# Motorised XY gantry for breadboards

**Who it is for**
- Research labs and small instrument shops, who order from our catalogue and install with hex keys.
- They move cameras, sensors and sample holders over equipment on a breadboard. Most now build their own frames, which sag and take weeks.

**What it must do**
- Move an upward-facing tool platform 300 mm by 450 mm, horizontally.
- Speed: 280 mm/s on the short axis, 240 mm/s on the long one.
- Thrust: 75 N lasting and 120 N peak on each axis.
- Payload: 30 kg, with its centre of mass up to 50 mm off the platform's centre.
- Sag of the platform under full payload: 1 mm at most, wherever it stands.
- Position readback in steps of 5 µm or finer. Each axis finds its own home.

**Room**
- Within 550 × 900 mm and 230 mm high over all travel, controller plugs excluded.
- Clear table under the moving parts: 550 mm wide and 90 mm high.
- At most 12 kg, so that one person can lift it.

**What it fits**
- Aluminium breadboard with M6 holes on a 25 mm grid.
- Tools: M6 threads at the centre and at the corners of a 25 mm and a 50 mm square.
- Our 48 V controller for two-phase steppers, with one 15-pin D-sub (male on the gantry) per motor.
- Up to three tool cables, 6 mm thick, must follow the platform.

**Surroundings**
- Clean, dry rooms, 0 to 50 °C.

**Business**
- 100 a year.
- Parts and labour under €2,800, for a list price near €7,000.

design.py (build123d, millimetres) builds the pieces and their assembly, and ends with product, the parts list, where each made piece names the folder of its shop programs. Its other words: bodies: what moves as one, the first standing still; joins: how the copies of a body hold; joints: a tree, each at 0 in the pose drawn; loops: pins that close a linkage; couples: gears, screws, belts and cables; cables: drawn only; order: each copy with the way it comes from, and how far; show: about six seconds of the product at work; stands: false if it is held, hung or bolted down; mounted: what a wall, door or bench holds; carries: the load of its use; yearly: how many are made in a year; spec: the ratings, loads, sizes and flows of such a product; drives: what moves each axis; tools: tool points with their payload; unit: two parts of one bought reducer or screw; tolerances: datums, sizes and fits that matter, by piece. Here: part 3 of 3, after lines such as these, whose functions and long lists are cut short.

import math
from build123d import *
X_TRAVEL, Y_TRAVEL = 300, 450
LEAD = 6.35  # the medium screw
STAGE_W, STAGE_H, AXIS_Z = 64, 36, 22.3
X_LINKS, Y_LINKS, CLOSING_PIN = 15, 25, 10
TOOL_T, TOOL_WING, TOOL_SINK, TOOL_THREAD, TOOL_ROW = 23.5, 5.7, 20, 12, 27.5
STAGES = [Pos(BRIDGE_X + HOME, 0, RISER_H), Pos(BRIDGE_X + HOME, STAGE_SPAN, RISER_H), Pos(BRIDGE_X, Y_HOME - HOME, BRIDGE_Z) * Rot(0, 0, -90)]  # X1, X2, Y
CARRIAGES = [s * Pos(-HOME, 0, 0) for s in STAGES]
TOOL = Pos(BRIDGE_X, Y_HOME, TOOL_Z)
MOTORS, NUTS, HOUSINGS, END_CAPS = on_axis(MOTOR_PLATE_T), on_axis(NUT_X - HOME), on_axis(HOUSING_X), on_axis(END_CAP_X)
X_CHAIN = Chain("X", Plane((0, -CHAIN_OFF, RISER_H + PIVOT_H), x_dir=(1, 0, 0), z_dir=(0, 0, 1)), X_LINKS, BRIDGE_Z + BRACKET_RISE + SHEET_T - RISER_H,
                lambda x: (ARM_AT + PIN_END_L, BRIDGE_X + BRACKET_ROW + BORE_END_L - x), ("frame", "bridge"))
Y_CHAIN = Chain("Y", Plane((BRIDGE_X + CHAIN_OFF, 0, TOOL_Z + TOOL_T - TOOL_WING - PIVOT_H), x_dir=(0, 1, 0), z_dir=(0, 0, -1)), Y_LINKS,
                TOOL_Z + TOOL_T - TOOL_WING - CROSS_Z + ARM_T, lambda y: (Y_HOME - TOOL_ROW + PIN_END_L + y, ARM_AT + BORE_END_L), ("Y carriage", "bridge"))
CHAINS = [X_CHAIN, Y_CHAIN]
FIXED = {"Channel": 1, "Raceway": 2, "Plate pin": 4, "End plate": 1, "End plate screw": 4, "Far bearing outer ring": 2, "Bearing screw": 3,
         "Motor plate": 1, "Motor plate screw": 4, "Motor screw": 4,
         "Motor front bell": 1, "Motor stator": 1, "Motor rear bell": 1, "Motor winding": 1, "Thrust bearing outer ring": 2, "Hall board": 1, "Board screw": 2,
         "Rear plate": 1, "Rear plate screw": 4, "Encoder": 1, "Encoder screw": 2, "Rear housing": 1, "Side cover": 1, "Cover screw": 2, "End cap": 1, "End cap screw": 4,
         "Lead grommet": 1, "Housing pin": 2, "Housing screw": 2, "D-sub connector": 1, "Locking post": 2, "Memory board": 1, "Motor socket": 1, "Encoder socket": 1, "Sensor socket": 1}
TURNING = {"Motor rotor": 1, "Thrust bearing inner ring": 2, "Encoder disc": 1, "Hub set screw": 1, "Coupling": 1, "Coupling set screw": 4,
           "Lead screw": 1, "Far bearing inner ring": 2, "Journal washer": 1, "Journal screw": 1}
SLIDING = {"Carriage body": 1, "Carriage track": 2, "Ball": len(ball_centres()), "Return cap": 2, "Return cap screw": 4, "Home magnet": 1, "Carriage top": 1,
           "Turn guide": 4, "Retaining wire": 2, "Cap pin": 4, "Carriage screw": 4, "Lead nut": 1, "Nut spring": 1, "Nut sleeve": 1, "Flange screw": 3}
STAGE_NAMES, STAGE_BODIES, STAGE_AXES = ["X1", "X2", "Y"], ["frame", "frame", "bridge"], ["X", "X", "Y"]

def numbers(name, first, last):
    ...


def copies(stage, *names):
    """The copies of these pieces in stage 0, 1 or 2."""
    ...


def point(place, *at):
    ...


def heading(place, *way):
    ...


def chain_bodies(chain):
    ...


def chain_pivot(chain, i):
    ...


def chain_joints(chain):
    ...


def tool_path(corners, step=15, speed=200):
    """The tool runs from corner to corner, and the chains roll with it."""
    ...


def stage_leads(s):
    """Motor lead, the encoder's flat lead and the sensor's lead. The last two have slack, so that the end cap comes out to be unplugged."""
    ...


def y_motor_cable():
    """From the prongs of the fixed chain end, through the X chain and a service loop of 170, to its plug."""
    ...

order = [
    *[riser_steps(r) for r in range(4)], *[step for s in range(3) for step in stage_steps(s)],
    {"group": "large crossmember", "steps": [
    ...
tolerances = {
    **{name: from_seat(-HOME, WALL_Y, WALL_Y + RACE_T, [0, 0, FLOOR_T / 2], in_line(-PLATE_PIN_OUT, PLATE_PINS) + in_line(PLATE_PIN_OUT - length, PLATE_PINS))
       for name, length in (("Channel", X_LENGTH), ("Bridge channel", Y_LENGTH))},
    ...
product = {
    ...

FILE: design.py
    "bodies": {
        "frame": ["Riser plate-1"],
        "bridge": ["Large crossmember-1", "Small crossmember-1", *copies(0, *SLIDING), *copies(1, *SLIDING), *copies(2, *FIXED),
                   *numbers("Crossmember screw", 1, 10), *numbers("Dowel", 1, 6), *numbers("Bridge screw", 1, 8), "Fixed chain plate-2",
                   "X chain bracket-1", "Tie bracket-1", *numbers("Bracket screw", 1, 4), "Y chain support-1", *numbers("Clinch nut", 1, 2), *numbers("Support screw", 1, 2),
                   *numbers("Chain bore end", 1, 2), *numbers("Chain end screw", 3, 4), *numbers("Chain end screw", 7, 8),
                   "Cable plug-1", *numbers("Plug screw", 1, 2), "Cable tie-2"],
        "Y carriage": ["Tool plate-1", *copies(2, *SLIDING), *numbers("Tool plate screw", 1, 4), "Chain pin end-2", *numbers("Chain end screw", 5, 6)],
        **{f"{name} screw": copies(s, *TURNING) for s, name in enumerate(STAGE_NAMES)},
        **{name: [f"Chain link-{i + 1}"] for i, name in enumerate(chain_bodies(X_CHAIN)[1:-1] + chain_bodies(Y_CHAIN)[1:-1])},
    },
    "joins": [
        *[[part, *copies(s, seat), how] for s in range(3) for name, seat, how in (
            ("Raceway", "Channel", "stake"), ("Carriage track", "Carriage body", "stake"), ("Home magnet", "Carriage body", "glue"), ("Lead grommet", "Motor plate", "press"),
            ("Housing pin", "Rear plate", "press"), ("Plate pin", "Channel", "press"), ("Cap pin", "Carriage body", "press"),
            # These four are soldered by pins through the board, which are not drawn
            ("D-sub connector", "Memory board", "solder"), ("Motor socket", "Memory board", "solder"),
            ("Encoder socket", "Memory board", "solder"), ("Sensor socket", "Memory board", "solder")) for part in copies(s, name)],
        *[[wire, cap, "press"] for s in range(3) for wire in copies(s, "Retaining wire") for cap in copies(s, "Return cap")],
        *[[name, "Large crossmember-1", "press"] for name in numbers("Dowel", 1, 4)],
        *[[name, "Small crossmember-1", "press"] for name in numbers("Dowel", 5, 6)],
        *[[name, "Y chain support-1", "press"] for name in numbers("Clinch nut", 1, 2)],  # clinched: the sheet flows into a groove of the shank
        ["Cable tie-1", "Chain pin end-1", "tie"], ["Cable tie-2", "Chain bore end-1", "tie"],
    ],
    "joints": [
        # X is both lower stages, which the controller keeps in step, and halts if their encoders part by 1.2.
        # The carriages meet their plates 3.5 before and 2.5 past the ranges
        {"name": "X", "type": "slide", "on": "frame", "moves": "bridge", "at": point(CARRIAGES[0], 0, 0, AXIS_Z), "axis": [-1, 0, 0], "range": [0, X_TRAVEL]},
        {"name": "Y", "type": "slide", "on": "bridge", "moves": "Y carriage", "at": point(CARRIAGES[2], 0, 0, AXIS_Z), "axis": [0, 1, 0], "range": [0, Y_TRAVEL]},
        *[{"name": f"{name} screw", "type": "hinge", "on": STAGE_BODIES[s], "moves": f"{name} screw", "at": point(MOTORS[s], 0, 0, 0), "axis": heading(STAGES[s], 1, 0, 0)}
          for s, name in enumerate(STAGE_NAMES)],
        *chain_joints(X_CHAIN), *chain_joints(Y_CHAIN),
    ],
    # The closing pin is a pivot like the rest, and has the same stops
    "loops": [{"between": chain_bodies(c)[CLOSING_PIN:CLOSING_PIN + 2], **chain_pivot(c, CLOSING_PIN)} for c in CHAINS],
    "couples": [{"follows": f"{name} screw", "drive": STAGE_AXES[s], "ratio": 360 / LEAD, "between": copies(s, "Lead screw", "Lead nut"), "unit": True}
                for s, name in enumerate(STAGE_NAMES)],
    "drives": [{"joint": STAGE_AXES[s], "by": copies(s, "Motor stator", "Motor rotor"), "rated": 75, "peak": 120, "speed": speed, "brake": False}
               for s, speed in enumerate((280, 280, 240))],
    "tools": [{"on": "Tool plate-1", "at": point(TOOL, 0, 0, TOOL_T), "payload_kg": 30}],
    "carries": [{"on": ["Tool plate-1"], "newtons": 295}],
    # The controller stands apart, with a 48 V supply, one chopper driver for each stage, and the emergency stop, which cuts the drivers.
    # Each stage takes all of its rails and signals through its D-sub (5 A a pin) and its memory board:
    #   phases A (pins 8, 15) and B (7, 14), 48 V, 2.3 A each: motor socket (3 A), black lead of 4 x AWG 22, motor
    #   5 V, 100 mA (pin 1; ground 6, 13): memory, encoder and Hall switch
    #   encoder A, B and index (10, 11, 12): encoder socket, grey lead of five cores, encoder
    #   home (5): sensor socket, yellow lead of three cores under the side cover, Hall board
    #   memory data and clock (2, 9); pins 3 and 4 are free. There is no brake and no fan.
    # The Y stage's cable runs through the X chain; the Y chain is for the user's tool.
    # Its run on to the controller is left out, as are the cables of X1 and X2, which stand still
    "cables": [*[lead for s in range(3) for lead in stage_leads(s)], y_motor_cable()],
    "order": order,
    "tolerances": tolerances,
    "show": tool_path([(0, 0), (X_TRAVEL, Y_TRAVEL / 3), (X_TRAVEL, Y_TRAVEL), (0, 2 * Y_TRAVEL / 3), (0, 0)]),
    "stands": False,
    "mounted": [f"Riser plate-{i}" for i in (1, 3, 5, 7)],  # each by four M6x16 into the user's breadboard, which are not drawn
    "spec": {"grams": 10000, "volts": 48, "celsius": [0, 50]},
}
